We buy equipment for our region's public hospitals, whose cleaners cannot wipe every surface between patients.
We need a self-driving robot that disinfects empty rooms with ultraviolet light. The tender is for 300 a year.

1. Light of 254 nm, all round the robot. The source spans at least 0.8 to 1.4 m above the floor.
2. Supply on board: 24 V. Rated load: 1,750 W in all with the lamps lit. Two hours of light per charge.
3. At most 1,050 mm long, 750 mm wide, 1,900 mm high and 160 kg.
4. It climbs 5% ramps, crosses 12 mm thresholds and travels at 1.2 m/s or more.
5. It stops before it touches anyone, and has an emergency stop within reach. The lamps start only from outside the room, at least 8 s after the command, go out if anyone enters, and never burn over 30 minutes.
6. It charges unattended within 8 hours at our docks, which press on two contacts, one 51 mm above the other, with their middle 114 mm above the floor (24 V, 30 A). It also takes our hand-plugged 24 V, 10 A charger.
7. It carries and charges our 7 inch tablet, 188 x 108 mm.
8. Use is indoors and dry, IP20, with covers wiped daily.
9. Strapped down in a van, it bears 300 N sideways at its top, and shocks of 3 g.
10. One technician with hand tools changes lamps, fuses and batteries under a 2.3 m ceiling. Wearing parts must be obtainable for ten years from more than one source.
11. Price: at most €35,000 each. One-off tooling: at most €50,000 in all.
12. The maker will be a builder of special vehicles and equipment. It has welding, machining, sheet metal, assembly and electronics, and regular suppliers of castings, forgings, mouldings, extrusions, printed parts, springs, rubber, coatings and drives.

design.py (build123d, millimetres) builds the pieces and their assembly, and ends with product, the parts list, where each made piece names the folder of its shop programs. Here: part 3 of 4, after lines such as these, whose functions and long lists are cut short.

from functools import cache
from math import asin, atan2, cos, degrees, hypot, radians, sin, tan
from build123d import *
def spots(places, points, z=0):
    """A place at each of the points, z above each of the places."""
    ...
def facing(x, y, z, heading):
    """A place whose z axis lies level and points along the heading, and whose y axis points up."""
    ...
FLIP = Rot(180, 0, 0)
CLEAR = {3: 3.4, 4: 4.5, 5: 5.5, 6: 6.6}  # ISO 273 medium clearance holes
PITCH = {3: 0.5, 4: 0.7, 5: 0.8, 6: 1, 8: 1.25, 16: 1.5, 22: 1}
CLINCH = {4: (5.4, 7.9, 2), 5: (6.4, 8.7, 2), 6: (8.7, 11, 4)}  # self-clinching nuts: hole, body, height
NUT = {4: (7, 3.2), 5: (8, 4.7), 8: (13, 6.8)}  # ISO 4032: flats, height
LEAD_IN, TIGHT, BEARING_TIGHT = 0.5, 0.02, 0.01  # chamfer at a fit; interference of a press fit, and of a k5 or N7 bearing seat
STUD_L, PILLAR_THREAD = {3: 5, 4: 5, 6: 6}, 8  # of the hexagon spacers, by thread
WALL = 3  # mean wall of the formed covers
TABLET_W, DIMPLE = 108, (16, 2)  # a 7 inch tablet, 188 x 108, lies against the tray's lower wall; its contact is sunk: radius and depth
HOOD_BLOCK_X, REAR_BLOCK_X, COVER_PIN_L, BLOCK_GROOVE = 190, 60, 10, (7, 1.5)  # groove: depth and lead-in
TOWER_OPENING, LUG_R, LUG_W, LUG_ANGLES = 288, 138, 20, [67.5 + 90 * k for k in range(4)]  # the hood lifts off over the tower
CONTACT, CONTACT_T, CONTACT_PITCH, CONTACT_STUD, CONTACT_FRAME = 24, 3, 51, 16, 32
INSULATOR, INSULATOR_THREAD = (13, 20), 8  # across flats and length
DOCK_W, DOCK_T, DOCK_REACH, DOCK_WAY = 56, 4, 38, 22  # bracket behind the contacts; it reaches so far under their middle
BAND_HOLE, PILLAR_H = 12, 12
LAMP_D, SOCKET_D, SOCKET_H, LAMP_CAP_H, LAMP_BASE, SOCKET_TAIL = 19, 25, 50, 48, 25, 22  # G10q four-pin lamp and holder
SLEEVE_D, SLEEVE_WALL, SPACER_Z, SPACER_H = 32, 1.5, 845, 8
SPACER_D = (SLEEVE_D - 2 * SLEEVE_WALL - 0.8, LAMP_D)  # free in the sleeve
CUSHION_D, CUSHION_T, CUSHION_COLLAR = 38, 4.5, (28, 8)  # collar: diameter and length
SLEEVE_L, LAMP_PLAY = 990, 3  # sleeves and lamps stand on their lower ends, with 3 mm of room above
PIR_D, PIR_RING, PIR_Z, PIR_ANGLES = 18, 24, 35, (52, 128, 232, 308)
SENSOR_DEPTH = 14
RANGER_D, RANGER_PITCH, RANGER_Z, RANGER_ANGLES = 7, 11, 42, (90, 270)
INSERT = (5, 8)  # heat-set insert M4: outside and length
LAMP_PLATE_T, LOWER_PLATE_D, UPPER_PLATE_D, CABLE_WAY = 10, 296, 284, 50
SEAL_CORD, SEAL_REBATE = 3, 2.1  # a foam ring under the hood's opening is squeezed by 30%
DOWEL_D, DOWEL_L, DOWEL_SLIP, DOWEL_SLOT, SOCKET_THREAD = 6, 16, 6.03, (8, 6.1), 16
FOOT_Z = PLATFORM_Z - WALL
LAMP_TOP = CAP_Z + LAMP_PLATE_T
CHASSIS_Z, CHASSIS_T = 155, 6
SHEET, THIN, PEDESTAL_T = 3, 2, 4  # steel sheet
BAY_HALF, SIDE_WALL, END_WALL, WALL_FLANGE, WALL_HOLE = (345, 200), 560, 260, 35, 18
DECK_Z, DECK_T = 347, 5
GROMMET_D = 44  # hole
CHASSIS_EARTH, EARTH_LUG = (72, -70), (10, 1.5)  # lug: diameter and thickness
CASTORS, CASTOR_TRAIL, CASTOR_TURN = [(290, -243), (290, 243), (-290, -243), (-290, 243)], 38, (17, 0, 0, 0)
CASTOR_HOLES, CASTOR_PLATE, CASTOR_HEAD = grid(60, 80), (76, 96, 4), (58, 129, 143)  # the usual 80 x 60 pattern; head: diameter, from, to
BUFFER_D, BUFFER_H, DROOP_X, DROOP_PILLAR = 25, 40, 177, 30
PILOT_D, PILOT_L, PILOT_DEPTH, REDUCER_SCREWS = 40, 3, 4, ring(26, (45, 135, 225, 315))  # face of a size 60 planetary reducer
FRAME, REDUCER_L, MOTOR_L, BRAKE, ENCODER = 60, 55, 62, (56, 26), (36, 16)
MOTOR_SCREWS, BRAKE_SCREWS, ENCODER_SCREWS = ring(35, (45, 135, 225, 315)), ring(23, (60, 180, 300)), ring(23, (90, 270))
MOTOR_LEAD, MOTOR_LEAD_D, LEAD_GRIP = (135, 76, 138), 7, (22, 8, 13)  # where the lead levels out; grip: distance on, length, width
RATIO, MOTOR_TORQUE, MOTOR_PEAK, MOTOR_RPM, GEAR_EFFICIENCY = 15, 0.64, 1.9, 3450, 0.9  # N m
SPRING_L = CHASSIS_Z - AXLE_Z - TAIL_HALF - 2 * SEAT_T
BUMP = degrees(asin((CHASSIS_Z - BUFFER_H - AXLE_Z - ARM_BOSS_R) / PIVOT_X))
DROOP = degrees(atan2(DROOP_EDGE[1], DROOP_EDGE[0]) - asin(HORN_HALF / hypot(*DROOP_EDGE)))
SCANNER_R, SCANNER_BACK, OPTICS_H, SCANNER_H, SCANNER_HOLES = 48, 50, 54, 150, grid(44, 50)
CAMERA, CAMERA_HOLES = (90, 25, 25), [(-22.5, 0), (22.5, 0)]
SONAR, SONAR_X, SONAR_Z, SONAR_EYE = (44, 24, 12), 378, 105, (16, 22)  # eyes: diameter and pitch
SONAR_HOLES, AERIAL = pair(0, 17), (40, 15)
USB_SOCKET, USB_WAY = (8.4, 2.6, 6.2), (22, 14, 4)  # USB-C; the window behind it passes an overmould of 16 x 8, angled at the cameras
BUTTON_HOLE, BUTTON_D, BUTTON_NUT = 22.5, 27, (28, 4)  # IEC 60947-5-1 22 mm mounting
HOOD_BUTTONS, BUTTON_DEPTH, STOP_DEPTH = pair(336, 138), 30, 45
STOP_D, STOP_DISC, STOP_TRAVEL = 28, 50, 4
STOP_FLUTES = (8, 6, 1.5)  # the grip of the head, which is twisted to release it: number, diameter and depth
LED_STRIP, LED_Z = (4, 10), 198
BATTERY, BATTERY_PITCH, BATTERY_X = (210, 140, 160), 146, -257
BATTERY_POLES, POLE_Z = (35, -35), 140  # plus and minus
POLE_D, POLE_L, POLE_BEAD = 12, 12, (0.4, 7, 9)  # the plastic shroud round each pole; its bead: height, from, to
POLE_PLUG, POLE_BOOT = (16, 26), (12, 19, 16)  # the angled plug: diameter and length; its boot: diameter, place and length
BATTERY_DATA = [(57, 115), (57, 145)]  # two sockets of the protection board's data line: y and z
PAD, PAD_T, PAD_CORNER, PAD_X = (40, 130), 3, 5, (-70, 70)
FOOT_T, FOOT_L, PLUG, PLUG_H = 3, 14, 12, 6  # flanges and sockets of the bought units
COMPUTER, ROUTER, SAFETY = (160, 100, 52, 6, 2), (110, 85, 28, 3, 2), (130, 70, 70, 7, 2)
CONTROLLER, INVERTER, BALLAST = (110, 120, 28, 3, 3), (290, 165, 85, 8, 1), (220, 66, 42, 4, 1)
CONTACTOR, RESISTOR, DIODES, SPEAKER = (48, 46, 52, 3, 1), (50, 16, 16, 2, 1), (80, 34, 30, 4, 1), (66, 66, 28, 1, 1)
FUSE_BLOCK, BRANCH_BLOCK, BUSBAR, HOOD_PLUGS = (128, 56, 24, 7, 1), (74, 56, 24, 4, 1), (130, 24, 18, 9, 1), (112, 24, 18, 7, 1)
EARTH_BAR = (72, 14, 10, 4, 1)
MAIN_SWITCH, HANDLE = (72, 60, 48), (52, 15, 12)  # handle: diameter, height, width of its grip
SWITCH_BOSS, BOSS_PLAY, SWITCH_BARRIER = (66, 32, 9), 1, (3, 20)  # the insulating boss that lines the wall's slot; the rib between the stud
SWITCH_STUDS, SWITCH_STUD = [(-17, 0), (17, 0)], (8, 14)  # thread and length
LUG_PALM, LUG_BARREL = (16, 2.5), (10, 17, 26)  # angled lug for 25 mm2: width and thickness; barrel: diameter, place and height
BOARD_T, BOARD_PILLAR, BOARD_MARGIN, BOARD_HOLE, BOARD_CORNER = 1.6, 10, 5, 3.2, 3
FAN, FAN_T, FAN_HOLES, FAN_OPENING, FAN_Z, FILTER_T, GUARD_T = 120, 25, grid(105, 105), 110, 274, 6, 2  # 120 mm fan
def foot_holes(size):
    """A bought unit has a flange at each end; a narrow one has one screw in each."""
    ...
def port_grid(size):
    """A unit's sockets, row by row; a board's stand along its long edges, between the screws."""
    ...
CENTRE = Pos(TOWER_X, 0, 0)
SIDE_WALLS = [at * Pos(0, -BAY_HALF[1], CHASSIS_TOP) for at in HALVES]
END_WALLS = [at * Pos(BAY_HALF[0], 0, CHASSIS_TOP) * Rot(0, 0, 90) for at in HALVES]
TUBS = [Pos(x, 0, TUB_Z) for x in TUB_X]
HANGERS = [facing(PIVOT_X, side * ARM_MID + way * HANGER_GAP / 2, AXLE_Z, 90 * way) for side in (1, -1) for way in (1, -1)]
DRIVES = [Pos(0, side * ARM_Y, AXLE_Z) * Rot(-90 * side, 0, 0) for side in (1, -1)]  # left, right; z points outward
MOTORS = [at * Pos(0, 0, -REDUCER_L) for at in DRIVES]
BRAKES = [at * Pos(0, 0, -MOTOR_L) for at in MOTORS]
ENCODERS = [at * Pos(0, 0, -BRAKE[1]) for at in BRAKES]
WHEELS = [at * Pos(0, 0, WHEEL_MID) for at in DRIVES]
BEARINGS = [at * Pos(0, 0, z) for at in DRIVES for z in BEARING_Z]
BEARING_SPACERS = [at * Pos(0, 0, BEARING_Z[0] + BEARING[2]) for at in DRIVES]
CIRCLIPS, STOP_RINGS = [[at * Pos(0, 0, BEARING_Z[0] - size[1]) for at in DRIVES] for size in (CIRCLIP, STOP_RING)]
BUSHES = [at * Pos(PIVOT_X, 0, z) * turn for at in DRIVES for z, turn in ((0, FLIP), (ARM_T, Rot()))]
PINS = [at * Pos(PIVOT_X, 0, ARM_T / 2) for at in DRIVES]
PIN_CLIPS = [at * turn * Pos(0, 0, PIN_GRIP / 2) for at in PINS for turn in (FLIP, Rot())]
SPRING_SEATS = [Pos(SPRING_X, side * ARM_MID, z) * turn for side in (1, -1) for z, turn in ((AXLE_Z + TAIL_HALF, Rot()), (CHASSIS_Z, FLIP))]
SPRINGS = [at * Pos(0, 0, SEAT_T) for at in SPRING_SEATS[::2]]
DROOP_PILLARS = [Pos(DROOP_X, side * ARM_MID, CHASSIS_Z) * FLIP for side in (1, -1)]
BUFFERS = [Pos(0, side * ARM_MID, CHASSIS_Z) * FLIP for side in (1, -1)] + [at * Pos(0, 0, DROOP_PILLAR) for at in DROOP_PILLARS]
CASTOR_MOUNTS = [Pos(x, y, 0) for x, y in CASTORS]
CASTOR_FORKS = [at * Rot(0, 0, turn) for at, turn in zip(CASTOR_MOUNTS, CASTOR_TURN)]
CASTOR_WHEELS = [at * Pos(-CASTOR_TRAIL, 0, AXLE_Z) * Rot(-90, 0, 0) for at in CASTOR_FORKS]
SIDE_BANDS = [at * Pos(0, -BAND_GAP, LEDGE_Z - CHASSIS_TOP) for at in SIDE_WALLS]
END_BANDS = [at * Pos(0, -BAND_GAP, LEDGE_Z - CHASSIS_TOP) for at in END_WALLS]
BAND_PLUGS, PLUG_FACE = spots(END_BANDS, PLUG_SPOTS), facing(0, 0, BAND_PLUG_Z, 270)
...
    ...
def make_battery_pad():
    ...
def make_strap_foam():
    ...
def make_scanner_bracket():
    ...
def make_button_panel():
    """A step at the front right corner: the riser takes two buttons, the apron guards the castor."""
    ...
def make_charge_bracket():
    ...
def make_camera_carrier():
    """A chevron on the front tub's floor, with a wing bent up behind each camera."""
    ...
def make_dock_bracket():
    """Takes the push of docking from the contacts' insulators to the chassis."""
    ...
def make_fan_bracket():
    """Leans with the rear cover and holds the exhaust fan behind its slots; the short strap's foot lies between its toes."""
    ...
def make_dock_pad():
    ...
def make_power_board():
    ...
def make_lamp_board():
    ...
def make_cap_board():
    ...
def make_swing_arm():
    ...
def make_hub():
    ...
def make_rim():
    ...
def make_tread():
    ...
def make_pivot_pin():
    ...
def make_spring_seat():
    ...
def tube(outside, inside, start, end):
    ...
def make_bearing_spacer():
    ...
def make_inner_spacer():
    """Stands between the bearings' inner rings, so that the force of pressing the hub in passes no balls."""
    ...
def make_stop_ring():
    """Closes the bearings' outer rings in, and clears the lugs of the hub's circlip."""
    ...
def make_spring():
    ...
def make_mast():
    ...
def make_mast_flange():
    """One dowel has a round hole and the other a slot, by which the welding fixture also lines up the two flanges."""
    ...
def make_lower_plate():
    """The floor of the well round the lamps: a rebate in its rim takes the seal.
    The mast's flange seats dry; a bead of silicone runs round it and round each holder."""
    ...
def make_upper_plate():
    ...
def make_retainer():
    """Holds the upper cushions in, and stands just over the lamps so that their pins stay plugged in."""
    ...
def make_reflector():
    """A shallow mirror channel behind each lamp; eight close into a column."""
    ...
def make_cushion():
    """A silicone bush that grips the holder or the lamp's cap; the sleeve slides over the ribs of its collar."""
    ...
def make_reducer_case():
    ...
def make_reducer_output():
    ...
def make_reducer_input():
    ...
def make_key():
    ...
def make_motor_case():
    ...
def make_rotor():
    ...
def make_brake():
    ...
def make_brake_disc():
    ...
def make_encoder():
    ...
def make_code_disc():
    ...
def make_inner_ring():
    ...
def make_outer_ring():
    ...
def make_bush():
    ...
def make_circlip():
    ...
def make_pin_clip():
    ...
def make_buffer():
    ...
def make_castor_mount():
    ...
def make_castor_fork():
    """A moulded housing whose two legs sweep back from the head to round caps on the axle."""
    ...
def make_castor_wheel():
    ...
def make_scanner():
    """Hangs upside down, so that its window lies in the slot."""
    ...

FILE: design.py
@cache
def make_scanner_window():
    return revolved([(0, 0), (SCANNER_R, 0, 1.5), (SCANNER_R, 5), (SCANNER_R - 3, 6), (SCANNER_R - 3, 22), (SCANNER_R - 12, OPTICS_H), (0, OPTICS_H)])


def usb_socket():
    """In the back of the unit that is being built."""
    with BuildSketch() as mouth:
        SlotOverall(*USB_SOCKET[:2])
    extrude(mouth.sketch, USB_SOCKET[2], mode=Mode.SUBTRACT)


@cache
def make_camera():
    with BuildPart() as camera:
        with BuildSketch():
            SlotOverall(*CAMERA[:2])
        extrude(amount=CAMERA[2])
        with Locations(*[Pos(x, y) * FLIP for x, y in CAMERA_HOLES]):
            Hole(3 / 2, 6)
        usb_socket()
        with Locations(*[(x, 0, CAMERA[2]) for x in (-30, -13, 13, 30)]):
            Hole(4, 1)  # two imagers, the projector and the colour lens
    return camera.part


@cache
def make_motion_sensor():
    """A domed lens in a raised ring."""
    lens, rim, wall = PIR_D / 2 - 0.05, PIR_RING / 2, -WALL - 1
    return revolved([(0, 2.5), (lens - 2, 2, 2), (lens - 1, 0.5), (lens, 0.5), (lens, 2), (rim, 2, 0.8), (rim, 0.8), (lens + 0.1, 0.8), (lens, 0), (lens, wall),
                     (lens - 3, wall), (lens - 3, -SENSOR_DEPTH), (0, -SENSOR_DEPTH)])


@cache
def make_sonar():
    """Looks sideways at the floor ahead of a front castor."""
    (length, width, height), (eye, pitch) = SONAR, SONAR_EYE
    with BuildPart() as sonar:
        with BuildSketch():
            SlotCenterPoint((0, 0), SONAR_HOLES[1], 10)
            holes(SONAR_HOLES, CLEAR[3])
        extrude(amount=FOOT_T)
        with BuildSketch():
            RectangleRounded(length, width, 3)
        extrude(amount=height)
        with Locations((-pitch / 2, 0), (pitch / 2, 0)):
            rod(eye, height, height + 4)
            rod(eye - 3, height + 2, height + 4, Mode.SUBTRACT)
        usb_socket()
    return sonar.part


def make_aerial():
    return revolved([(0, 0), (AERIAL[0] / 2, 0), (AERIAL[0] / 2, AERIAL[1], 4), (0, AERIAL[1])])


@cache
def make_ranger():
    with BuildPart() as ranger:
        with BuildSketch(Plane.XY.offset(-SENSOR_DEPTH)):
            RectangleRounded(2 * RANGER_PITCH, RANGER_PITCH, 1)
        extrude(amount=SENSOR_DEPTH - WALL - 0.7)
        with Locations((-RANGER_PITCH / 2, 0), (RANGER_PITCH / 2, 0)):
            rod(RANGER_D - 0.1, -SENSOR_DEPTH, -0.5)
    return ranger.part


def panel_part(face, depth):
    """A fitting for a 22 mm hole: its face as a half section, then an M22 x 1 thread and the contact block."""
    return revolved(face + [(11, face[-1][1]), (11, -12), (10, -12), (10, -depth), (0, -depth)])


@cache
def make_steel_button():
    return panel_part([(0, 2.5), (8, 2.5), (8, 1.5), (9.5, 1.5), (9.5, 2.5), (BUTTON_D / 2 - 1, 1), (BUTTON_D / 2 - 1, 0)], BUTTON_DEPTH)


@cache
def make_lit_button():
    return panel_part([(0, 9), (BUTTON_D / 2 - 3, 9, 1), (BUTTON_D / 2 - 3, 7), (BUTTON_D / 2, 7, 1), (BUTTON_D / 2, 0)], BUTTON_DEPTH)


def make_tablet_contact():
    return panel_part([(0, 1), (9, 1), (9, DIMPLE[1]), (BUTTON_D / 2 - 1, DIMPLE[1], 1), (BUTTON_D / 2 - 1, 0)], BUTTON_DEPTH)


def make_charge_socket():
    return panel_part([(0, -10), (8, -10), (8, 4), (BUTTON_D / 2, 4, 1), (BUTTON_D / 2, 0)], BUTTON_DEPTH)


@cache
def make_stop_switch():
    return panel_part([(0, 2), (8, 2), (8, 11), (BUTTON_D / 2, 11, 2), (BUTTON_D / 2, 1)], STOP_DEPTH)


@cache
def make_stop_head():
    low = 11 + STOP_TRAVEL
    count, flute, depth = STOP_FLUTES
    with BuildPart() as head:
        add(revolved([(0, 2 + STOP_TRAVEL + 1), (7.9, 2 + STOP_TRAVEL + 1), (7.9, low), (STOP_D / 2, low), (STOP_D / 2, low + 11, 3), (0, low + 13)]))
        with PolarLocations((STOP_D + flute) / 2 - depth, count, 180 / count):
            rod(flute, low + 3, low + 13, Mode.SUBTRACT)
    return head.part


@cache
def make_stop_disc():
    return tube(STOP_DISC, BUTTON_HOLE, 0, 1)


@cache
def make_ring_nut():
    with BuildPart() as nut:
        with BuildSketch():
            RegularPolygon(BUTTON_NUT[0] / 2, 12)
            holes([(0, 0)], 22)
        extrude(amount=BUTTON_NUT[1])
    return nut.part


@cache
def make_lamp_holder():
    """Ceramic G10q holder with an M16 x 1.5 tail; the lamp's base stands in it."""
    seat = SOCKET_H - LAMP_BASE
    return revolved([(0, -SOCKET_TAIL), (6, -SOCKET_TAIL), (6, -LAMP_PLATE_T), (SOCKET_THREAD / 2, -LAMP_PLATE_T), (SOCKET_THREAD / 2, 0),
                     (SOCKET_D / 2, 0), (SOCKET_D / 2, SOCKET_H, 1), (LAMP_D / 2 + 0.5, SOCKET_H), (LAMP_D / 2 + 0.05, SOCKET_H - 1),
                     (LAMP_D / 2 + 0.05, seat), (0, seat)])


@cache
def make_lamp():
    with BuildPart() as lamp:
        rod(LAMP_D, FOOT_Z + SOCKET_H - LAMP_BASE, LAMP_TOP - LAMP_CAP_H)
    return lamp.part


@cache
def make_lamp_cap():
    low, top = LAMP_TOP - LAMP_CAP_H, LAMP_TOP - LAMP_PLAY
    return revolved([(0, low), (SOCKET_D / 2, low, 1), (SOCKET_D / 2, top, 1), (0, top)])


@cache
def make_spacer():
    """A ceramic ring, cemented on by the lamp's maker, that keeps the tube off the sleeve."""
    with BuildPart() as spacer:
        rod(SPACER_D[0], 0, SPACER_H)
        Hole(SPACER_D[1] / 2)
        chamfer(spacer.edges().filter_by(GeomType.CIRCLE).group_by(Axis.Z)[-1], LEAD_IN)
    return spacer.part


@cache
def make_sleeve():
    return tube(SLEEVE_D, SLEEVE_D - 2 * SLEEVE_WALL, FOOT_Z + CUSHION_T, FOOT_Z + CUSHION_T + SLEEVE_L)


def make_tower_seal():
    with BuildPart() as seal:
        with Locations((0, 0, FOOT_Z - SEAL_REBATE + SEAL_CORD / 2)):
            Torus((TOWER_OPENING + SEAL_CORD) / 2, SEAL_CORD / 2)
    return seal.part


def led_strip(wall):
    with BuildPart() as strip:
        Box(wall - 10, *LED_STRIP, align=(Align.CENTER, Align.MAX, Align.CENTER))
    return strip.part


@cache
def make_side_strip():
    return led_strip(SIDE_WALL)


@cache
def make_end_strip():
    return led_strip(END_WALL)


# Bought electrics

def pole_shroud(play=0):
    """Its bead has a long ramp in front and one of 45 degrees behind, so that a plug also pulls off by hand."""
    (bead, start, end), radius = POLE_BEAD, POLE_D / 2 + play
    return revolved([(0, 0), (radius, 0), (radius, start), (radius + bead, start + bead), (radius, end), (radius, POLE_L + play), (0, POLE_L + play)])


@cache
def make_battery():
    """Each pole lies sunk in a plastic shroud, out of reach of a finger or a tool; the contact and the key are left off."""
    with BuildPart() as battery:
        with BuildSketch():
            RectangleRounded(*BATTERY[:2], 6)
        extrude(amount=BATTERY[2])
        with Locations(*[facing(BATTERY[0] / 2, y, POLE_Z, 0) for y in BATTERY_POLES]):
            add(pole_shroud())
            rod(POLE_D / 2, 1, POLE_L, Mode.SUBTRACT)
        with Locations(*[(x, 0, BATTERY[2]) for x in PAD_X]):
            Box(24, 90, 30, mode=Mode.SUBTRACT)  # grips
        with Locations(*[(BATTERY[0] / 2, y, z) for y, z in BATTERY_DATA]):
            Box(4, 8, 8, mode=Mode.SUBTRACT)
    return battery.part


@cache
def make_pole_plug():
    """An insulated angled plug, crimped to its lead; it snaps over the shroud's bead without a tool."""
    (diameter, length), (boot, place, reach) = POLE_PLUG, POLE_BOOT
    with BuildPart() as plug:
        add(revolved([(0, 0), (diameter / 2, 0), (diameter / 2, length, 2), (0, length)]))
        with Locations(Pos(0, 0, place) * Rot(-90, 0, 0)):
            rod(boot, 0, reach)
        add(pole_shroud(0.05), mode=Mode.SUBTRACT)
    return plug.part


@cache
def cased(size, corner=4, fins=0):
    """A bought unit: a case between two flanges, with its sockets on top and cooling grooves in its sides."""
    length, width, height = size[:3]
    with BuildPart() as unit:
        with BuildSketch():
            RectangleRounded(length + 2 * FOOT_L, width, 4)
            holes(foot_holes(size), CLEAR[4])
        extrude(amount=FOOT_T)
        with BuildSketch():
            RectangleRounded(length, width, corner)
        extrude(amount=height)
        with BuildSketch(Plane.XY.offset(height)):
            with Locations(*port_grid(size)):
                RectangleRounded(PLUG, PLUG, 2)
        extrude(amount=PLUG_H)
        if fins:
            with Locations((0, 0, (height + FOOT_T) / 2)):
                with Locations(*[(0, side * width / 2, (k - (fins - 1) / 2) * 7) for side in (1, -1) for k in range(fins)]):
                    Box(length - 20, 12, 4, mode=Mode.SUBTRACT)
    return unit.part


def make_computer():
    return cased(COMPUTER, fins=6)


def make_router():
    return cased(ROUTER)


def make_safety_controller():
    return cased(SAFETY)


def make_motor_controller():
    return cased(CONTROLLER, fins=3)


def make_inverter():
    return cased(INVERTER, fins=10)


def make_ballast():
    return cased(BALLAST, fins=4)


def make_contactor():
    return cased(CONTACTOR, 16)


def make_speaker():
    return cased(SPEAKER, 24)


def make_busbar():
    return cased(BUSBAR)


def make_earth_bar():
    return cased(EARTH_BAR, 2)


def make_resistor():
    return cased(RESISTOR, 2)

def make_charging_diodes():
    return cased(DIODES)


def make_hood_connector():
    return cased(HOOD_PLUGS)


def fused(size):
    """The first socket is the common stud, and each of the others has a fuse."""
    with BuildPart() as block:
        add(cased(size))
        with Locations(*[(x, size[1] / 3, size[2]) for x, _ in port_grid(size)[1:]]):
            Box(10, 16, 12)
    return block.part


def make_fuse_block():
    return fused(FUSE_BLOCK)


def make_branch_block():
    return fused(BRANCH_BLOCK)


def make_main_switch():
    """Its handle passes the rear cover. An insulating boss carries its studs through the end wall into the bay, with a barrier between them."""
    (length, width, height), (knob, rise, grip), (*boss, deep), (thread, stud) = MAIN_SWITCH, HANDLE, SWITCH_BOSS, SWITCH_STUD
    with BuildPart() as switch:
        with BuildSketch():
            RectangleRounded(length + 2 * FOOT_L, width, 4)
            holes(foot_holes(MAIN_SWITCH), CLEAR[4])
        extrude(amount=FOOT_T)
        with BuildSketch():
            RectangleRounded(length, width, 8)
        extrude(amount=height)
        rod(knob, height, height + rise)
        with BuildSketch(Plane.XY.offset(height + rise)):
            SlotOverall(knob - 4, grip)
        extrude(amount=rise)
        with BuildSketch():
            SlotOverall(*boss)
        extrude(amount=-deep)
        with Locations((0, 0, -deep)):
            Box(SWITCH_BARRIER[0], boss[1], SWITCH_BARRIER[1], align=(Align.CENTER, Align.CENTER, Align.MAX))
        with Locations(*SWITCH_STUDS):
            rod(thread, -deep - stud, -deep)
    return switch.part


@cache
def make_switch_lug():
    (width, thickness), (barrel, place, height) = LUG_PALM, LUG_BARREL
    with BuildPart() as lug:
        with BuildSketch():
            with Locations((place / 2, 0)):
                SlotCenterToCenter(place, width)
            holes([(0, 0)], SWITCH_STUD[0] + 0.4)
        extrude(amount=thickness)
        with Locations((place, 0)):
            rod(barrel, 0, height)
    return lug.part


@cache
def make_insulator():
    flats, length = INSULATOR
    with BuildPart() as insulator:
        with BuildSketch():
            RegularPolygon(flats / 2, 6, major_radius=False)
        extrude(amount=length)
        for end in (0, length):
            rod(5, end - INSULATOR_THREAD, end + INSULATOR_THREAD, Mode.SUBTRACT)
    return insulator.part


@cache
def make_cap_pillar():
    return revolved([(0, 0), (8, 0), (8, 1), (3, 1), (3, BOARD_PILLAR), (3 / 2, BOARD_PILLAR), (3 / 2, BOARD_PILLAR - PILLAR_THREAD),
                     (0, BOARD_PILLAR - PILLAR_THREAD)])


@cache
def make_fan():
    with BuildPart() as fan:
        with BuildSketch(Plane.XY.offset(-SHEET)):
            RectangleRounded(FAN, FAN, 6)
            holes([(0, 0)], FAN - 6)
            holes(FAN_HOLES, CLEAR[4])
            Circle(21)
            with PolarLocations(FAN / 3, 7):
                Rectangle(FAN / 3, 3, rotation=12)
        extrude(amount=-FAN_T)
    return fan.part


@cache
def make_fan_filter():
    with BuildPart() as grille:
        with BuildSketch():
            RectangleRounded(FAN, FAN, 6)
            holes(FAN_HOLES, CLEAR[4])
            with GridLocations(46, 12, 2, 8):
                Rectangle(43, 9, mode=Mode.SUBTRACT)
        extrude(amount=FILTER_T)
    return grille.part


@cache
def make_finger_guard():
    with BuildPart() as guard:
        with BuildSketch():
            for radius in range(FAN // 2 - 2, 8, -8):
                Circle(radius)
                Circle(radius - GUARD_T, mode=Mode.SUBTRACT)
            for angle in (45, 135):
                Rectangle(2 * hypot(*FAN_HOLES[0]), 2 * GUARD_T, rotation=angle)
            with Locations(*FAN_HOLES):
                Circle(5)
            holes(FAN_HOLES, CLEAR[4])
        extrude(amount=GUARD_T)
    return guard.part


@cache
def make_earth_lug():
    return tube(EARTH_LUG[0], CLEAR[5], 0, EARTH_LUG[1])


@cache
def make_grommet(diameter, plate):
    hole, bore = diameter / 2, diameter / 2 - 3
    return revolved([(bore, 2, 0.8), (hole + 4, 2, 0.8), (hole + 4, 0), (hole, 0), (hole, -plate), (hole + 0.7, -plate), (hole - 1, -plate - 3),
                     (bore, -plate - 3, 0.8)])


@cache
def make_lead_grip():
    """A stand-off cable clamp on an adhesive base: it takes the pull of a motor's lead, which flexes with the swing arm."""
    (_, length, width), top = LEAD_GRIP, CHASSIS_Z - MOTOR_LEAD[2]
    with BuildPart() as grip:
        with BuildSketch(Plane.YZ):
            add(outline([(width / 2, top), (width / 2, -width / 2, 5), (-width / 2, -width / 2, 5), (-width / 2, top)]))
            holes([(0, 0)], MOTOR_LEAD_D)
        extrude(amount=length / 2, both=True)
        with Locations((0, 0, top - 1)):
            Box(20, 20, 2)
    return grip.part


# Standard parts

@cache
def make_cap_screw(d, length):
    head, key = {3: (5.5, 2.5), 4: (7, 3), 5: (8.5, 4), 6: (10, 5)}[d]  # ISO 4762
    with BuildPart() as screw:
        rod(d, -length, 0)
        rod(head, 0, d)
        with BuildSketch(Plane.XY.offset(d)):
            RegularPolygon(key / 2, 6, major_radius=False)
        extrude(amount=-0.55 * d, mode=Mode.SUBTRACT)
    return screw.part


@cache
def make_button_screw(d, length):
    head, height, key = 1.9 * d, 0.55 * d, {3: 2, 4: 2.5, 5: 3}[d]  # ISO 7380
    with BuildPart() as screw:
        add(revolved([(0, -length), (d / 2, -length), (d / 2, 0), (head / 2, 0), (head / 2, 0.15 * height), (0.3 * head, height, d / 2),
                      (0, height)]))
        with BuildSketch(Plane.XY.offset(height)):
            RegularPolygon(key / 2, 6, major_radius=False)
        extrude(amount=-0.6 * height, mode=Mode.SUBTRACT)
    return screw.part


@cache
def make_countersunk_screw(d, length):
    with BuildPart() as screw:  # ISO 10642
        add(revolved([(0, -length), (d / 2, -length), (d / 2, -0.62 * d), (1.12 * d, 0), (0, 0)]))
        with BuildSketch():
            RegularPolygon(0.3 * d, 6, major_radius=False)
        extrude(amount=-0.4 * d, mode=Mode.SUBTRACT)
    return screw.part


@cache
def make_insert():
    return tube(INSERT[0], 4, -INSERT[1], 0)


@cache
def make_clinch_nut(d):
    shank, body, height = CLINCH[d]
    return revolved([(d / 2, -0.9), (shank / 2, -0.9), (shank / 2, 0), (body / 2, 0), (body / 2, height), (d / 2, height)])


@cache
def make_pillar(d, length, flats):
    """A hexagon spacer with a stud below and a tapped hole above."""
    with BuildPart() as pillar:
        with BuildSketch():
            RegularPolygon(flats / 2, 6, major_radius=False)
        extrude(amount=length)
        rod(d, -STUD_L[d], 0)
        rod(d, length - PILLAR_THREAD, length, Mode.SUBTRACT)
    return pillar.part


@cache
def make_dowel(length):
    with BuildPart() as dowel:
        rod(DOWEL_D, 0, length)
        chamfer(dowel.edges().filter_by(GeomType.CIRCLE), 0.6)
    return dowel.part


@cache
def make_stud():
    with BuildPart() as stud:
        rod(5, 0, CONTACT_STUD)
    return stud.part


@cache
def make_nut(d):
    with BuildPart() as nut:
        with BuildSketch():
            RegularPolygon(NUT[d][0] / 2, 6, major_radius=False)
            holes([(0, 0)], d)
        extrude(amount=NUT[d][1])
    return nut.part


if __name__ == "__main__":
    assembly = Compound(children=[
        make_chassis(),  # Chassis-1
        TUBS[0] * make_battery_tub(),  # Battery tub-1
        *[at * make_cap_screw(5, 8) for at in TUB_BOLTS],  # Tub screw
        TUBS[1] * make_front_tub(),  # Front tub-1
        *[at * make_hanger() for at in HANGERS],  # Hanger
        *[at * make_side_wall() for at in SIDE_WALLS],  # Side wall
        *[at * make_hatch() for at in HATCHES],  # Hatch
        *[at * make_button_screw(3, 5) for at in HATCH_BOLTS],  # Hatch screw
        *[at * make_end_wall() for at in END_WALLS],  # End wall
        *[at * make_clinch_nut(5) for at in DECK_CLINCHES],  # Deck nut
        *[at * make_clinch_nut(6) for at in PEDESTAL_CLINCHES],  # Pedestal nut
        *[at * make_castor_mount() for at in CASTOR_MOUNTS],  # Castor mount
        *[at * make_castor_fork() for at in CASTOR_FORKS],  # Castor fork
        *[at * make_castor_wheel() for at in CASTOR_WHEELS],  # Castor wheel
        *[at * make_cap_screw(6, 10) for at in CASTOR_BOLTS],  # Castor screw
        *[at * make_swing_arm() for at in DRIVES],  # Swing arm
        *[at * make_bush() for at in BUSHES],  # Pivot bush
        *[at * make_pivot_pin() for at in PINS],  # Pivot pin
        *[at * make_pin_clip() for at in PIN_CLIPS],  # Pin clip
        *[at * make_spring_seat() for at in SPRING_SEATS],  # Spring seat
        *[at * make_spring() for at in SPRINGS],  # Spring
        *[at * make_pillar(6, DROOP_PILLAR, 13) for at in DROOP_PILLARS],  # Buffer pillar
        *[at * make_buffer() for at in BUFFERS],  # Buffer
        *[at * make_lead_grip() for at in LEAD_GRIPS],  # Cord grip
        *[at * make_outer_ring() for at in BEARINGS],  # Bearing outer ring
        *[at * make_inner_ring() for at in BEARINGS],  # Bearing inner ring
        *[at * make_bearing_spacer() for at in BEARING_SPACERS],  # Bearing spacer
        *[at * make_inner_spacer() for at in BEARING_SPACERS],  # Inner spacer
        *[at * make_stop_ring() for at in STOP_RINGS],  # Stop ring
        *[at * make_hub() for at in DRIVES],  # Hub
        *[at * make_circlip() for at in CIRCLIPS],  # Circlip
        *[at * make_key() for at in DRIVES],  # Key
        *[at * make_reducer_case() for at in DRIVES],  # Reducer case
        *[at * make_reducer_output() for at in DRIVES],  # Reducer output
        *[at * make_reducer_input() for at in DRIVES],  # Reducer input
        *[at * make_cap_screw(5, 40) for at in REDUCER_BOLTS],  # Reducer screw
        *[at * make_motor_case() for at in MOTORS],  # Motor stator
        *[at * make_rotor() for at in MOTORS],  # Motor rotor
        *[at * make_cap_screw(5, 16) for at in MOTOR_BOLTS],  # Motor screw
        *[at * make_brake() for at in BRAKES],  # Brake
        *[at * make_brake_disc() for at in BRAKES],  # Brake disc
        *[at * make_cap_screw(4, 35) for at in BRAKE_BOLTS],  # Brake screw
        *[at * make_encoder() for at in ENCODERS],  # Encoder
        *[at * make_code_disc() for at in ENCODERS],  # Encoder disc
        *[at * make_cap_screw(3, 8) for at in ENCODER_BOLTS],  # Encoder screw
        *[at * make_rim() for at in WHEELS],  # Rim
        *[at * make_tread() for at in WHEELS],  # Tread
        *[at * make_cap_screw(6, 16) for at in WHEEL_BOLTS],  # Wheel screw
        CONTROLLER_AT * make_motor_controller(),  # Motor controller-1
        *[at * make_cap_screw(4, 8) for at in CONTROLLER_BOLTS],  # Controller screw
        *[at * make_clinch_nut(4) for at in CONTROLLER_CLINCHES],  # Controller nut
        make_camera_carrier(),  # Camera carrier-1
        *[at * make_camera() for at in CAMERAS],  # Depth camera
        *[at * make_cap_screw(3, 8) for at in CAMERA_BOLTS],  # Camera screw
        *[at * make_cap_screw(4, 8) for at in CARRIER_BOLTS],  # Carrier screw
        *[at * make_clinch_nut(4) for at in CARRIER_CLINCHES],  # Carrier nut
        *[at * make_sonar() for at in SONARS],  # Ultrasonic sensor
        *[at * make_button_screw(3, 6) for at in SONAR_BOLTS],  # Sensor screw
        *[at * make_pillar(4, PILLAR_H, 8) for at in SKIRT_PILLARS],  # Skirt pillar
        make_skirt(),  # Skirt-1
        make_nose_panel(),  # Nose panel-1
        *[at * make_dock_pad() for at in CONTACTS],  # Dock contact
        *[at * make_stud() for at in CONTACT_STUDS],  # Contact stud
        *[at * make_nut(5) for at in CONTACT_NUTS],  # Contact nut
        *[at * make_contact_frame() for at in CONTACTS],  # Contact frame
        *[at * make_insulator() for at in INSULATORS],  # Contact insulator
        make_dock_bracket(),  # Dock bracket-1
        DOCK_FACE.location * make_grommet(DOCK_WAY, DOCK_T),  # Dock grommet-1
        *[at * make_cap_screw(5, 10) for at in INSULATOR_BOLTS + DOCK_BOLTS],  # Dock screw
        *[at * make_side_strip() for at in LED_STRIPS[:2]],  # Side LED strip
        *[at * make_end_strip() for at in LED_STRIPS[2:]],  # End LED strip
        *[at * make_side_diffuser() for at in SIDE_BANDS],  # Side diffuser
        *[at * make_end_diffuser() for at in END_BANDS],  # End diffuser
        *[at * make_button_screw(4, 10) for at in BAND_BOLTS],  # Band screw
        *[at * make_band_plug() for at in BAND_PLUGS],  # Band plug
        *[at * make_button_screw(4, 10) for at in PLUG_BOLTS],  # Plug screw
        *[at * make_fan() for at in FANS + [EXHAUST]],  # Fan
        *[at * make_fan_filter() for at in FANS],  # Fan filter
        *[at * make_button_screw(4, 40) for at in FAN_BOLTS],  # Fan screw
        *[at * make_finger_guard() for at in FAN_GUARDS + [EXHAUST]],  # Finger guard
        *[at * make_nut(4) for at in FAN_NUTS],  # Guard nut
        make_fan_bracket(),  # Fan bracket-1
        *[at * make_button_screw(4, 35) for at in EXHAUST_BOLTS],  # Exhaust screw
        *[at * make_cap_screw(4, 8) for at in TOE_BOLTS],  # Fan bracket screw
        *[at * make_battery() for at in BATTERIES],  # Battery
        *[at * make_pole_plug() for at in PLUS_PLUGS],  # Plus plug
        *[at * make_pole_plug() for at in MINUS_PLUGS],  # Minus plug
        *[at * make_battery_pad() for at in PADS],  # Battery pad
        *[at * make_strap_foam() for at in FOAMS],  # Strap foam
        SHORT_STRAP_AT * make_short_strap(),  # Short strap-1
        LONG_STRAP_AT * make_long_strap(),  # Long strap-1
        *[at * make_battery_tray() for at in TRAYS],  # Battery tray
        *[at * make_cap_screw(5, 8) for at in STRAP_BOLTS[:4]],  # Short strap screw
        *[at * make_cap_screw(5, 10) for at in STRAP_BOLTS[4:]],  # Long strap screw
        COMPUTER_AT * make_computer(),  # Computer-1
        ROUTER_AT * make_router(),  # Router-1
        SAFETY_AT * make_safety_controller(),  # Safety controller-1
        SPEAKER_AT * make_speaker(),  # Speaker-1
        *[at * make_contactor() for at in CONTACTORS],  # Contactor
        *[at * make_resistor() for at in RESISTORS],  # Precharge resistor
        BRANCHES_AT * make_branch_block(),  # Branch fuse block-1
        DIODES_AT * make_charging_diodes(),  # Charging diodes-1
        *[at * make_cap_screw(4, 8) for at in CHASSIS_BOLTS],  # Bay screw
        *[at * make_pillar(3, BOARD_PILLAR, 5.5) for at in BOARD_PILLARS],  # Board pillar
        *[at * make_cap_pillar() for at in CAP_PILLARS],  # Cap pillar
        ON_PILLARS[0] * make_power_board(),  # Power board-1
        ON_PILLARS[1] * make_lamp_board(),  # Lamp board-1
        ON_PILLARS[2] * make_cap_board(),  # Cap board-1
        *[at * make_cap_screw(3, 6) for at in BOARD_BOLTS],  # Board screw
        *[at * make_scanner_bracket() for at in SCANNERS],  # Scanner bracket
        *[at * make_scanner() for at in SCANNERS],  # Scanner
        *[at * make_scanner_window() for at in SCANNERS],  # Scanner window
        *[at * make_cap_screw(5, 10) for at in SCANNER_BOLTS],  # Scanner screw
        *[at * make_cap_screw(5, 8) for at in SCANNER_FEET],  # Scanner foot screw
        PANEL_AT * make_button_panel(),  # Button panel-1
        CHARGE_AT * make_charge_bracket(),  # Charge bracket-1
        *[at * make_button_screw(4, 6) for at in BRACKET_BOLTS],  # Bracket screw
        PANEL_BUTTONS[0] * make_lit_button(),  # Brake release button-1
        PANEL_BUTTONS[1] * make_lit_button(),  # Power button-1
        CHARGE_SOCKET * make_charge_socket(),  # Charging socket-1
        make_deck(),  # Deck-1
        *[at * make_countersunk_screw(5, 12) for at in DECK_SCREWS],  # Deck screw
        *[at * make_grommet(GROMMET_D, DECK_T) for at in GROMMETS],  # Grommet
        *[at * make_dowel(COVER_PIN_L) for at in COVER_PINS],  # Cover pin
        *[at * make_earth_lug() for at in EARTHS],  # Earth lug
        *[at * make_cap_screw(5, 10) for at in EARTH_BOLTS],  # Earth screw
        EARTH_BAR_AT * make_earth_bar(),  # Earth bar-1
        FUSES_AT * make_fuse_block(),  # Fuse block-1
        BUSBAR_AT * make_busbar(),  # Busbar-1
        HOOD_PLUGS_AT * make_hood_connector(),  # Hood connector-1
        SWITCH_AT * make_main_switch(),  # Main switch-1
        *[at * make_cap_screw(4, 6) for at in SWITCH_BOLTS],  # Switch screw
        *[at * make_switch_lug() for at in SWITCH_LUGS],  # Switch lug
        *[at * make_nut(8) for at in SWITCH_NUTS],  # Switch nut
        INVERTER_AT * make_inverter(),  # Inverter-1
        *[at * make_cap_screw(4, 8) for at in DECK_BOLTS],  # Switchgear screw
        PEDESTAL_AT * make_pedestal(),  # Pedestal-1
        *[at * make_gusset() for at in GUSSETS],  # Gusset
        *[at * make_clinch_nut(6) for at in MAST_CLINCHES],  # Mast nut
        *[at * make_cap_screw(6, 16) for at in PEDESTAL_BOLTS],  # Pedestal screw
        *[at * make_ballast() for at in BALLASTS],  # Ballast
        *[at * make_cap_screw(4, 8) for at in BALLAST_BOLTS],  # Ballast screw
        CENTRE * make_lower_plate(),  # Lower lamp plate-1
        CENTRE * make_tower_seal(),  # Tower seal-1
        CENTRE * make_mast(),  # Mast-1
        *[at * make_mast_flange() for at in FLANGES],  # Mast flange
        *[at * make_dowel(DOWEL_L) for at in MAST_DOWELS],  # Mast dowel
        *[at * make_cap_screw(6, 35) for at in MAST_BOLTS[:4]],  # Foot screw
        *[at * make_cap_screw(6, 25) for at in MAST_BOLTS[4:]],  # Head screw
        CENTRE * make_upper_plate(),  # Upper lamp plate-1
        make_rear_cover(),  # Rear cover-1
        make_hood(),  # Hood-1
        *[at * make_cover_block() for at in BLOCKS],  # Cover block
        *[at * make_cover_rest() for at in COVER_RESTS],  # Cover rest
        *[at * make_cover_bracket() for at in COVER_BRACKETS],  # Cover bracket
        *[at * make_clinch_nut(5) for at in COVER_CLINCHES],  # Cover nut
        *[at * make_cap_screw(4, 8) for at in COVER_BRACKET_BOLTS],  # Cover bracket screw
        *[at * make_button_screw(5, 10) for at in COVER_BOLTS],  # Cover screw
        *[at * make_button_screw(5, 12) for at in HOOD_BOLTS],  # Hood screw
        TOP_BUTTONS[0] * make_steel_button(),  # Arming button-1
        TOP_BUTTONS[1] * make_steel_button(),  # Restart button-1
        TABLET_CONTACT * make_tablet_contact(),  # Tablet contact-1
        *[at * make_stop_disc() for at in STOPS],  # Stop disc
        *[at * make_stop_switch() for at in STOPS],  # Stop switch
        *[at * make_stop_head() for at in STOPS],  # Stop head
        *[at * make_ring_nut() for at in RING_NUTS],  # Ring nut
        *[at * make_reflector() for at in REFLECTORS],  # Reflector
        *[at * make_button_screw(4, 8) for at in REFLECTOR_BOLTS],  # Reflector screw
        *[at * make_lamp_holder() for at in HOLDERS],  # Lamp holder
        *[at * make_cushion() for at in CUSHIONS],  # Cushion
        *[at * make_lamp() for at in LAMPS],  # UV lamp
        *[at * make_lamp_cap() for at in LAMPS],  # Lamp cap
        *[at * make_spacer() for at in SPACERS],  # Lamp spacer
        *[at * make_sleeve() for at in LAMPS],  # Quartz sleeve
        RETAINER_AT * make_retainer(),  # Retainer-1
        *[at * make_button_screw(5, 12) for at in RETAINER_BOLTS],  # Retainer screw
        AERIAL_AT * make_aerial(),  # Aerial-1
        CAP_AT * make_cap(),  # Cap-1
        *[at * make_cap_block() for at in CAP_BLOCKS],  # Cap block
        *[at * make_insert() for at in CAP_INSERTS],  # Cap insert
        *[at * make_motion_sensor() for at in MOTION_SENSORS],  # Motion sensor
        *[at * make_ranger() for at in RANGE_SENSORS],  # Range sensor
        *[at * make_button_screw(4, 16) for at in CAP_BOLTS],  # Cap screw
    ])

    def copies(piece, first, last):
        return [f"{piece}-{n}" for n in range(first, last + 1)]

    def share(piece, each, k):
        """The copies that belong to the k-th of several like units."""
        return copies(piece, each * k + 1, each * (k + 1))

    def xyz(vector):
        return [round(v, 3) + 0 for v in vector]

    def put(names, way=(0, 0, 1), travel=400):
        return {"put": [names] if isinstance(names, str) else names, "from": xyz(way), "travel": travel}

    def fit(piece, places, first=1, last=None, travel=60, way=1):
        """Steps that bring copies in along their own axes, those of one direction together."""
        steps = {}
        for n in range(first, (last or len(places)) + 1):
            steps.setdefault(tuple(xyz(places[n - 1].z_axis.direction * way)), []).append(f"{piece}-{n}")
        return [put(names, direction, travel) for direction, names in steps.items()]

    def group(name, *steps):
        return {"group": name, "steps": list(steps)}

    def made(folder, material, finish):
        return {"folder": folder, "material": material, "finish": finish}

    def unit(name, finish, grams, material="steel", **words):
        return {"bought": name, "finish": finish, "material": material, "grams": grams, **words}

    def threads(d, places, depth, male=False):
        """Threads that run from each place against its z axis."""
        return [{"male": male, "d": d, "pitch": PITCH[d], "from": xyz(at.position), "to": xyz((at * Pos(0, 0, -depth)).position)} for at in places]

    def pillar(d, length):
        return unit(f"hexagon spacer M{d} x {length}, male-female", "zinc steel", round(d * d * length / 40),
                    threads=threads(d, [Pos()], STUD_L[d], True) + threads(d, [Pos(0, 0, length)], PILLAR_THREAD))

    def fitting(name, finish, grams, material="PA6", top=0):
        return unit(name, finish, grams, material, threads=threads(22, [Pos(0, 0, top)], 12 + top, True))

    STEEL, ALLOY, SHEET_ALLOY = "mild steel S235", "aluminium 6061-T6", "aluminium 5052-H32"
    WHITE, BLACK, GREY, BAND = "#f1f1ee plastic", "black paint", "#8b9098 plastic", "#b66cf5 plastic"
    CASTOR = "swivel castor 125 mm, ball-race head, 100 kg"
    REDUCER = f"planetary gearbox size 60, {RATIO}:1, 40 N m, with lip seal"
    WHEEL_BEARING = "deep-groove ball bearing 6805-2RS C3, 25 x 37 x 7"
    MOTOR = "brushless motor 24 V 230 W, 3450 rpm, 11 A, 33 A peak"
    HOLDING_BRAKE, CODE_WHEEL = "spring-applied brake 24 V 8 W, 2 N m", "incremental encoder 5 V, 1024 lines"
    SCANNER, STOP = "safety laser scanner 24 V 8 W, 270 degrees", "emergency stop switch 22 mm, IP65, three break contacts, latching"
    LAMP = "UV-C amalgam lamp 254 nm 180 W, G10q, for upright use, with ceramic spacer ring"
    # Screws in the drives, castors, battery holders, pedestal and mast are set with medium thread locker
    SCREWS = {
        "Castor screw": "ISO4762 M6x10", "Reducer screw": "ISO4762 M5x40", "Motor screw": "ISO4762 M5x16", "Brake screw": "ISO4762 M4x35",
        "Encoder screw": "ISO4762 M3x8", "Wheel screw": "ISO4762 M6x16", "Controller screw": "ISO4762 M4x8", "Camera screw": "ISO4762 M3x8",
        "Carrier screw": "ISO4762 M4x8", "Band screw": "ISO7380 M4x10", "Fan screw": "ISO7380 M4x40", "Guard nut": "ISO4032 M4",
        "Short strap screw": "ISO4762 M5x8", "Long strap screw": "ISO4762 M5x10", "Tub screw": "ISO4762 M5x8", "Hatch screw": "ISO7380 M3x5",
        "Controller nut": "CLINCH M4", "Carrier nut": "CLINCH M4", "Cover nut": "CLINCH M5", "Cover bracket screw": "ISO4762 M4x8",
        "Bay screw": "ISO4762 M4x8", "Board screw": "ISO4762 M3x6", "Scanner screw": "ISO4762 M5x10", "Bracket screw": "ISO7380 M4x6",
        "Deck screw": "ISO10642 M5x12", "Earth screw": "ISO4762 M5x10", "Switchgear screw": "ISO4762 M4x8", "Pedestal screw": "ISO4762 M6x16",
        "Ballast screw": "ISO4762 M4x8", "Foot screw": "ISO4762 M6x35", "Head screw": "ISO4762 M6x25", "Cover screw": "ISO7380 M5x10",
        "Hood screw": "ISO7380 M5x12", "Reflector screw": "ISO7380 M4x8", "Retainer screw": "ISO7380 M5x12", "Cap screw": "ISO7380 M4x16",
        "Deck nut": "CLINCH M5", "Pedestal nut": "CLINCH M6", "Mast nut": "CLINCH M6", "Contact stud": "STUD M5x16", "Contact nut": "ISO4032 M5",
        "Cover pin": "ISO2338 6x10", "Mast dowel": "ISO2338 6x16", "Pin clip": "DIN6799 12",
        "Sensor screw": "ISO7380 M3x6", "Dock screw": "ISO4762 M5x10", "Plug screw": "ISO7380 M4x10", "Exhaust screw": "ISO7380 M4x35",
        "Fan bracket screw": "ISO4762 M4x8", "Switch screw": "ISO4762 M4x6", "Switch nut": "ISO4032 M8", "Cap insert": "INSERT M4x8",
        "Scanner foot screw": "ISO4762 M5x8"}

    pieces = {
        "Hood": made("hood", "ASA", WHITE),
        "Rear cover": made("rear_cover", "ASA", "#b9bdc1 plastic"),
        "Skirt": made("skirt", "ASA", WHITE),
        "Nose panel": made("nose_panel", "ASA", WHITE),
        "Cap": made("cap", "ASA", WHITE),
        "Cover block": made("cover_block", "aluminium 6063-T6", "aluminium"),
        "Cover rest": made("cover_rest", "aluminium 6063-T6", "aluminium"),
        "Cover bracket": made("cover_bracket", STEEL, BLACK),
        "Cap block": made("cap_block", "ASA", WHITE),
        "Side diffuser": made("side_diffuser", "PC", BAND),
        "End diffuser": made("end_diffuser", "PC", BAND),
        "Band plug": made("band_plug", "acetal (POM)", WHITE),
        "Contact frame": made("contact_frame", "ASA", WHITE),
        "Chassis": made("chassis", STEEL, BLACK),
        "Battery tub": made("battery_tub", STEEL, BLACK),
        "Front tub": made("front_tub", STEEL, BLACK),
        "Hanger": made("hanger", STEEL, BLACK),
        "Side wall": made("side_wall", STEEL, BLACK),
        "Hatch": made("hatch", STEEL, BLACK),
        "End wall": made("end_wall", STEEL, BLACK),
        "Deck": made("deck", SHEET_ALLOY, "aluminium"),
        "Pedestal": made("pedestal", STEEL, "grey paint"),
        "Gusset": made("gusset", STEEL, "grey paint"),
        "Battery tray": made("battery_tray", STEEL, BLACK),
        "Short strap": made("short_strap", STEEL, BLACK),
        "Long strap": made("long_strap", STEEL, BLACK),
        "Battery pad": made("battery_pad", "rubber EPDM", "black rubber"),
        "Strap foam": made("strap_foam", "foam", "black rubber"),
        "Scanner bracket": made("scanner_bracket", STEEL, BLACK),
        "Button panel": made("button_panel", STEEL, BLACK),
        "Charge bracket": made("charge_bracket", STEEL, BLACK),
        "Camera carrier": made("camera_carrier", STEEL, BLACK),
        "Fan bracket": made("fan_bracket", STEEL, BLACK),
        "Dock bracket": made("dock_bracket", STEEL, BLACK),
        "Dock contact": made("dock_contact", "copper", "nickel"),
        "Swing arm": made("swing_arm", ALLOY, "black anodised aluminium"),
        "Bearing spacer": made("bearing_spacer", ALLOY, "aluminium"),
        "Inner spacer": made("inner_spacer", ALLOY, "aluminium"),
        "Stop ring": made("stop_ring", ALLOY, "aluminium"),
        "Hub": made("hub", "steel C45", "blackened steel"),
        "Rim": made("rim", ALLOY, "black anodised aluminium"),
        "Tread": made("tread", "rubber NR", "#2e8fd6 rubber"),
        "Pivot pin": made("pivot_pin", "steel C45", "blackened steel"),
        "Spring seat": made("spring_seat", "acetal (POM)", "black plastic"),
        "Spring": made("spring", "spring steel", "blackened steel"),
        "Mast": made("mast", ALLOY, "aluminium"),
        "Mast flange": made("mast_flange", ALLOY, "aluminium"),
        "Lower lamp plate": made("lower_plate", ALLOY, "#f1f1ee paint"),
        "Upper lamp plate": made("upper_plate", ALLOY, "aluminium"),
        "Retainer": made("retainer", SHEET_ALLOY, "aluminium"),
        "Reflector": made("reflector", "aluminium 1050-H14", "polished aluminium"),
        "Cushion": made("cushion", "silicone", "#d9dcdc rubber"),
        "Power board": made("power_board", "FR4", "green plastic"),
        "Lamp board": made("lamp_board", "FR4", "green plastic"),
        "Cap board": made("cap_board", "FR4", "green plastic"),
        **{name: {"bought": size} for name, size in SCREWS.items()},
        "Castor mount": unit(CASTOR, "zinc steel", 330),
        "Castor fork": unit(CASTOR, GREY, 330, "PA6"),
        "Castor wheel": unit(CASTOR, GREY, 380, "PA6"),
        "Pivot bush": unit("flanged plain bush 16 x 18 x 12", "bronze", 7, "bronze"),
        "Buffer": unit("rubber buffer 25 x 40, M6 stud", "black rubber", 32, "rubber", threads=threads(6, [Pos()], CHASSIS_T, True)),
        "Buffer pillar": pillar(6, DROOP_PILLAR),
        "Skirt pillar": pillar(4, PILLAR_H),
        "Board pillar": pillar(3, BOARD_PILLAR),
        "Cap pillar": unit("bonding stand-off M3 x 10", "stainless steel", 3, "stainless steel",
                           threads=threads(3, [Pos(0, 0, BOARD_PILLAR)], PILLAR_THREAD)),
        "Contact insulator": unit("stand-off insulator 13 x 20, M5 at both ends", "#a3261c plastic", 8, "PBT",
                                  threads=threads(5, [FLIP, Pos(0, 0, INSULATOR[1])], INSULATOR_THREAD)),
        "Tower seal": unit("closed-cell silicone foam ring 288 x 3", "#d9dcdc rubber", 3, "foam"),
        "Bearing outer ring": unit(WHEEL_BEARING, "steel", 14),
        "Bearing inner ring": unit(WHEEL_BEARING, "steel", 8),
        "Circlip": unit("circlip DIN 471 25 x 1.2", "blackened steel", 2, "spring steel", flexible=True),
        "Key": unit("parallel key DIN 6885 A 5 x 5 x 25", "steel", 5),
        "Reducer case": unit(REDUCER, "black anodised aluminium", 620, threads=threads(5, spots([Pos()], REDUCER_SCREWS), 12)
                             + threads(5, [at * FLIP for at in spots([Pos()], MOTOR_SCREWS, -REDUCER_L)], 12)),
        "Reducer output": unit(REDUCER, "steel", 350),
        "Reducer input": unit(REDUCER, "steel", 70),
        "Motor stator": unit(MOTOR, BLACK, 850, threads=threads(4, [at * FLIP for at in spots([Pos()], BRAKE_SCREWS, -MOTOR_L)], 10)),
        "Motor rotor": unit(MOTOR, "steel", 280),
        "Brake": unit(HOLDING_BRAKE, "zinc steel", 380, threads=threads(3, [at * FLIP for at in spots([Pos()], ENCODER_SCREWS, -BRAKE[1])], 8)),
        "Brake disc": unit(HOLDING_BRAKE, "steel", 35),
        "Encoder": unit(CODE_WHEEL, "black plastic", 20, "PA6"),
        "Encoder disc": unit(CODE_WHEEL, "aluminium", 4, "aluminium"),
        "Motor controller": unit("two-channel brushless motor controller 24 V, 2 x 40 A peak, with logic supply and two-channel safe torque off",
                                 "aluminium", 450, "aluminium"),
        "Computer": unit("industrial computer 24 V 25 W, starts with its supply, with CAN, USB, two RS-232 ports and 24 V sourcing outputs",
                         "dark grey paint", 1100, "aluminium"),
        "Router": unit("Wi-Fi router 12 V 6 W, with Ethernet switch and aerial socket", "white plastic", 220, "ABS"),
        "Aerial": unit("Wi-Fi puck aerial, adhesive base", "black plastic", 25, "ABS"),
        "Safety controller": unit("safety controller 24 V 6 W, two channels, with speed monitor and tested 2 A outputs", "yellow plastic", 520, "PC"),
        "Speaker": unit("USB loudspeaker 5 V 3 W", "black plastic", 150, "ABS"),
        "Contactor": unit("DC contactor 100 A with mirror contact, coil 24 V 4 W", "black plastic", 300, "PA6"),
        "Precharge resistor": unit("wirewound resistor 10 ohm in a metal case, for 20 J pulses", "#c9a54a paint", 35, "aluminium"),
        "Charging diodes": unit("two separate Schottky diodes 60 A 100 V on an insulated base", "black plastic", 110, "PA6"),
        "Fuse block": unit("covered fuse block: four 40 A battery fuses, 40 A dock, 15 A charging socket", "black plastic", 340, "PA6"),
        "Branch fuse block": unit("covered fuse block: 100 A lamps, 50 A drives, 10 A auxiliaries", "black plastic", 220, "PA6"),
        "Busbar": unit("covered negative busbar 150 A", "black plastic", 220, "PA6"),
        "Hood connector": unit("terminal block 24 V with seven keyed plugs", "#3f8f5a plastic", 70, "PA6"),
        "Earth bar": unit("brass earth bar with four screw terminals", "brass", 120, "brass"),
        "Main switch": unit("rotary battery main switch 200 A, lockable, with two M8 rear studs 34 apart and a barrier", "red plastic", 300, "PA6",
                            threads=threads(SWITCH_STUD[0], spots([Pos()], SWITCH_STUDS, -SWITCH_BOSS[2]), SWITCH_STUD[1], True)),
        "Switch lug": unit("90 degree tube lug 25 mm2, M8, with shrink sleeve", "tin", 14, "copper"),
        "Plus plug": unit("touch-proof angled battery plug 70 A, keyed for plus", "red plastic", 14, "PA6"),
        "Minus plug": unit("touch-proof angled battery plug 70 A, keyed for minus", "black plastic", 14, "PA6"),
        "Inverter": unit("sine inverter 24 V to 230 V, 2 kW, 92% efficient, with fan, remote start, and overload and 30 mA trips that a new start resets",
                         "#2b5fa8 paint", 5600, "aluminium"),
        "Ballast": unit("electronic ballast 230 V for two 180 W lamps, 94% efficient, with a contact that closes while both burn",
                        "aluminium", 1150, "aluminium"),
        "Battery": unit("lithium NMC battery 24 V 40 Ah with protection board, thermistor, CAN line and touch-proof keyed pole sockets",
                        "#30343a plastic", 7000, "ABS"),
        "Fan": unit("fan 120 mm 24 V 4 W", "black plastic", 170, "PBT"),
        "Finger guard": unit("wire finger guard, 120 mm", "zinc steel", 35),
        "Earth lug": unit("serrated ring terminal M5", "tin", 0.8, "copper"),
        "Fan filter": unit("fan grille with filter mat, 120 mm", "black plastic", 40, "ABS"),
        "Grommet": unit("rubber grommet 44 x 38 for 5 mm plate", "black rubber", 7, "rubber"),
        "Dock grommet": unit("rubber grommet 22 x 16 for 4 mm plate", "black rubber", 3, "rubber"),
        "Cord grip": unit("stand-off cord grip for a 7 mm lead, adhesive base", "black plastic", 3, "PA6"),
        "Side LED strip": unit("addressable colour LED strip 12 V 6 W, 550 long", BAND, 30, "PC"),
        "End LED strip": unit("addressable colour LED strip 12 V 3 W, 250 long", BAND, 14, "PC"),
        "Scanner": unit(SCANNER, "yellow paint", 950, "aluminium", threads=threads(5, spots([SCANNER_FACE], SCANNER_HOLES), 10)),
        "Scanner window": unit(SCANNER, "black plastic", 250, "PC"),
        "Depth camera": unit("stereo depth camera 5 V 2 W, USB-C socket", "black paint", 75, "aluminium",
                             threads=threads(3, [at * FLIP for at in spots([Pos()], CAMERA_HOLES)], 6)),
        "Ultrasonic sensor": unit("ultrasonic range sensor 5 V, USB-C socket", "black plastic", 15, "ABS"),
        "Motion sensor": unit("passive infrared sensor 5 V with lens, test input, and a contact that is closed only while it is powered and sees no motion",
                              "#c4c7c9 plastic", 6, "ABS"),
        "Range sensor": unit("ranging sensor 5 V, sender and receiver, pulse output", "black plastic", 4, "ABS"),
        "Arming button": fitting("lit push button 22 mm, stainless, IP65, two make contacts, red LED without resistor",
                                 "stainless steel", 45, "stainless steel"),
        "Restart button": fitting("lit push button 22 mm, stainless, IP65, green, 24 V", "stainless steel", 45, "stainless steel"),
        "Brake release button": fitting("lit spring-return push button 22 mm, yellow, 24 V, one make and one break contact", "#e0b020 plastic", 25),
        "Power button": fitting("lit push button 22 mm, blue, LED without resistor", "#1f86d8 plastic", 25),
        "Tablet contact": fitting("magnetic spring-pin charging socket 22 mm, three pins, IP65 with panel seal, 5 V 2 A", WHITE, 30),
        "Charging socket": fitting("twist-lock charging socket 22 mm, 24 V 16 A, with pilot contact", "black plastic", 25),
        "Stop switch": fitting(STOP, "#7d1612 plastic", 45, top=1),
        "Stop head": unit(STOP, "#c8201a plastic", 10, "PA6"),
        "Stop disc": unit("emergency stop backing disc, 22 mm hole", "#f0c010 plastic", 3, "ABS"),
        "Ring nut": unit("ring nut M22 x 1", "black plastic", 2, "PA6", threads=threads(22, [Pos(0, 0, BUTTON_NUT[1])], BUTTON_NUT[1])),
        "Lamp holder": unit("ceramic lamp holder G10q, M16 x 1.5", "#f4f1e4 plastic", 45, "ceramic",
                            threads=threads(16, [Pos()], LAMP_PLATE_T, True)),
        "UV lamp": unit(LAMP, "#d5fdff plastic", 190, "glass"),
        "Lamp cap": unit(LAMP, "#f4f1e4 plastic", 30, "ceramic"),
        "Lamp spacer": unit(LAMP, "white plastic", 7, "ceramic"),
        "Quartz sleeve": unit(f"fused quartz tube 32 x 29 x {SLEEVE_L}", "clear", 313, "glass"),
    }

    UP, DOWN, AHEAD = (0, 0, 1), (0, 0, -1), (1, 0, 0)
    SIDES, CORNERS = ("left", "right"), ("front right", "front left", "rear right", "rear left")
    bodies, joints, stops, couples, drives, springs, joins, drive_steps = {"frame": ["Chassis-1"]}, [], [], [], [], [], [], []
    for k, (side, at) in enumerate(zip(SIDES, DRIVES)):
        n, arm, wheel, rotor = k + 1, f"{side} arm", f"{side} wheel", f"{side} rotor"
        outward, axle = at.z_axis.direction, xyz(at.position)
        inner, outer = [[f"Bearing {race} ring-{2 * k + j}" for race in ("outer", "inner")] for j in (1, 2)]
        lower_seat, upper_seat = share("Spring seat", 2, k)
        bodies[arm] = [f"{piece}-{n}" for piece in ("Swing arm", "Bearing spacer", "Stop ring", "Reducer case", "Motor stator", "Brake", "Encoder")]
        bodies[arm] += [lower_seat] + [
            name for piece, each in (("Pivot bush", 2), ("Bearing outer ring", 2), ("Reducer screw", 4), ("Motor screw", 4), ("Brake screw", 3),
                                     ("Encoder screw", 2)) for name in share(piece, each, k)]
        bodies[wheel] = ([f"{piece}-{n}" for piece in ("Hub", "Inner spacer", "Circlip", "Key", "Reducer output", "Rim", "Tread")]
                         + share("Bearing inner ring", 2, k) + share("Wheel screw", 4, k))
        bodies[rotor] = [f"{piece}-{n}" for piece in ("Motor rotor", "Reducer input", "Brake disc", "Encoder disc")]
        joints += [
            {"name": arm, "type": "hinge", "on": "frame", "moves": arm, "at": xyz(PINS[k].position), "axis": [0, 1, 0],
             "range": [-round(DROOP, 1), round(BUMP, 1)]},
            {"name": wheel, "type": "hinge", "on": arm, "moves": wheel, "at": xyz(WHEELS[k].position), "axis": [0, 1, 0]},
            {"name": rotor, "type": "hinge", "on": arm, "moves": rotor, "at": xyz(MOTORS[k].position), "axis": [0, 1, 0]}]
        stops += [{"joint": arm, "at": round(BUMP, 1), "between": [f"Swing arm-{n}", f"Buffer-{n}"]},
                  {"joint": arm, "at": -round(DROOP, 1), "between": [f"Swing arm-{n}", f"Buffer-{n + 2}"]}]
        couples.append({"follows": rotor, "drive": wheel, "ratio": RATIO, "between": [f"Reducer input-{n}", f"Reducer output-{n}"], "unit": True})
        drives.append({"joint": wheel, "by": [f"Motor stator-{n}", f"Motor rotor-{n}"], "rated": round(MOTOR_TORQUE * RATIO * GEAR_EFFICIENCY, 1),
                       "peak": int(MOTOR_PEAK * RATIO * GEAR_EFFICIENCY), "speed": MOTOR_RPM * 6 // RATIO, "brake": True})
        springs.append({"copy": f"Spring-{n}", "from": [arm, xyz(SPRINGS[k].position)],
                        "to": ["frame", xyz((SPRINGS[k] * Pos(0, 0, SPRING_L)).position)]})
        joins += [[name, f"Swing arm-{n}", "press"] for name in share("Pivot bush", 2, k) + share("Bearing outer ring", 2, k) + [lower_seat]]
        joins += [[name, f"Hub-{n}", "press"] for name in share("Bearing inner ring", 2, k)]
        joins += [[upper_seat, "Chassis-1", "press"], [f"Tread-{n}", f"Rim-{n}", "overmould"], [f"Circlip-{n}", f"Hub-{n}", "snap"],
                  [f"Key-{n}", f"Reducer output-{n}", "press"],
                  [f"Reducer input-{n}", f"Motor rotor-{n}", "press"],
                  [f"Brake disc-{n}", f"Motor rotor-{n}", "press"],
                  [f"Encoder disc-{n}", f"Motor rotor-{n}", "glue"]]
        drive_steps += [
            group(f"{side} gearbox", put([f"Reducer {part}-{n}" for part in ("case", "output", "input")]), put(f"Key-{n}", AHEAD, 40)),
            group(f"{side} tyre", put(f"Rim-{n}"), {"put": [f"Tread-{n}"], "in_place": "poured"}),  # pressed and cured on the rim
            group(f"{side} drive", put(f"Swing arm-{n}"), *fit("Pivot bush", BUSHES, 2 * k + 1, 2 * k + 2), put(lower_seat, UP, 60),
                  put(outer, -outward, 50), put([f"Bearing spacer-{n}", f"Inner spacer-{n}"], -outward, 50), put(inner, -outward, 40),
                  put(f"Hub-{n}", outward, 60),  # the inboard inner ring stands on the press's sleeve, whose pilot centres the inner spacer
                  put(f"Circlip-{n}", -outward, 30), put(f"Stop ring-{n}", -outward, 30),
                  put(f"@{side} gearbox", -outward, 60), *fit("Reducer screw", REDUCER_BOLTS, 4 * k + 1, 4 * k + 4, 80),
                  put([f"Motor stator-{n}", f"Motor rotor-{n}"], -outward, 40), *fit("Motor screw", MOTOR_BOLTS, 4 * k + 1, 4 * k + 4, 120),
                  put([f"Brake-{n}", f"Brake disc-{n}"], -outward, 60), *fit("Brake screw", BRAKE_BOLTS, 3 * k + 1, 3 * k + 3),
                  put([f"Encoder-{n}", f"Encoder disc-{n}"], -outward, 40), *fit("Encoder screw", ENCODER_BOLTS, 2 * k + 1, 2 * k + 2),
                  put(f"@{side} tyre", outward, 40), *fit("Wheel screw", WHEEL_BOLTS, 4 * k + 1, 4 * k + 4), put(f"Spring-{n}", UP, 60)),
            put(f"@{side} drive", DOWN, 200), put(f"Pivot pin-{n}", outward, 120), put(share("Pin clip", 2, k), (-1, 0, 0), 14)]
    for k, corner in enumerate(CORNERS):
        fork, wheel = f"{corner} swivel", f"{corner} castor"
        bodies[fork], bodies[wheel] = [f"Castor fork-{k + 1}"], [f"Castor wheel-{k + 1}"]
        joints += [{"name": fork, "type": "hinge", "on": "frame", "moves": fork, "at": [*CASTORS[k], CASTOR_HEAD[2]], "axis": [0, 0, 1]},
                   {"name": wheel, "type": "hinge", "on": fork, "moves": wheel, "at": xyz(CASTOR_WHEELS[k].position),
                    "axis": xyz(CASTOR_WHEELS[k].z_axis.direction)}]
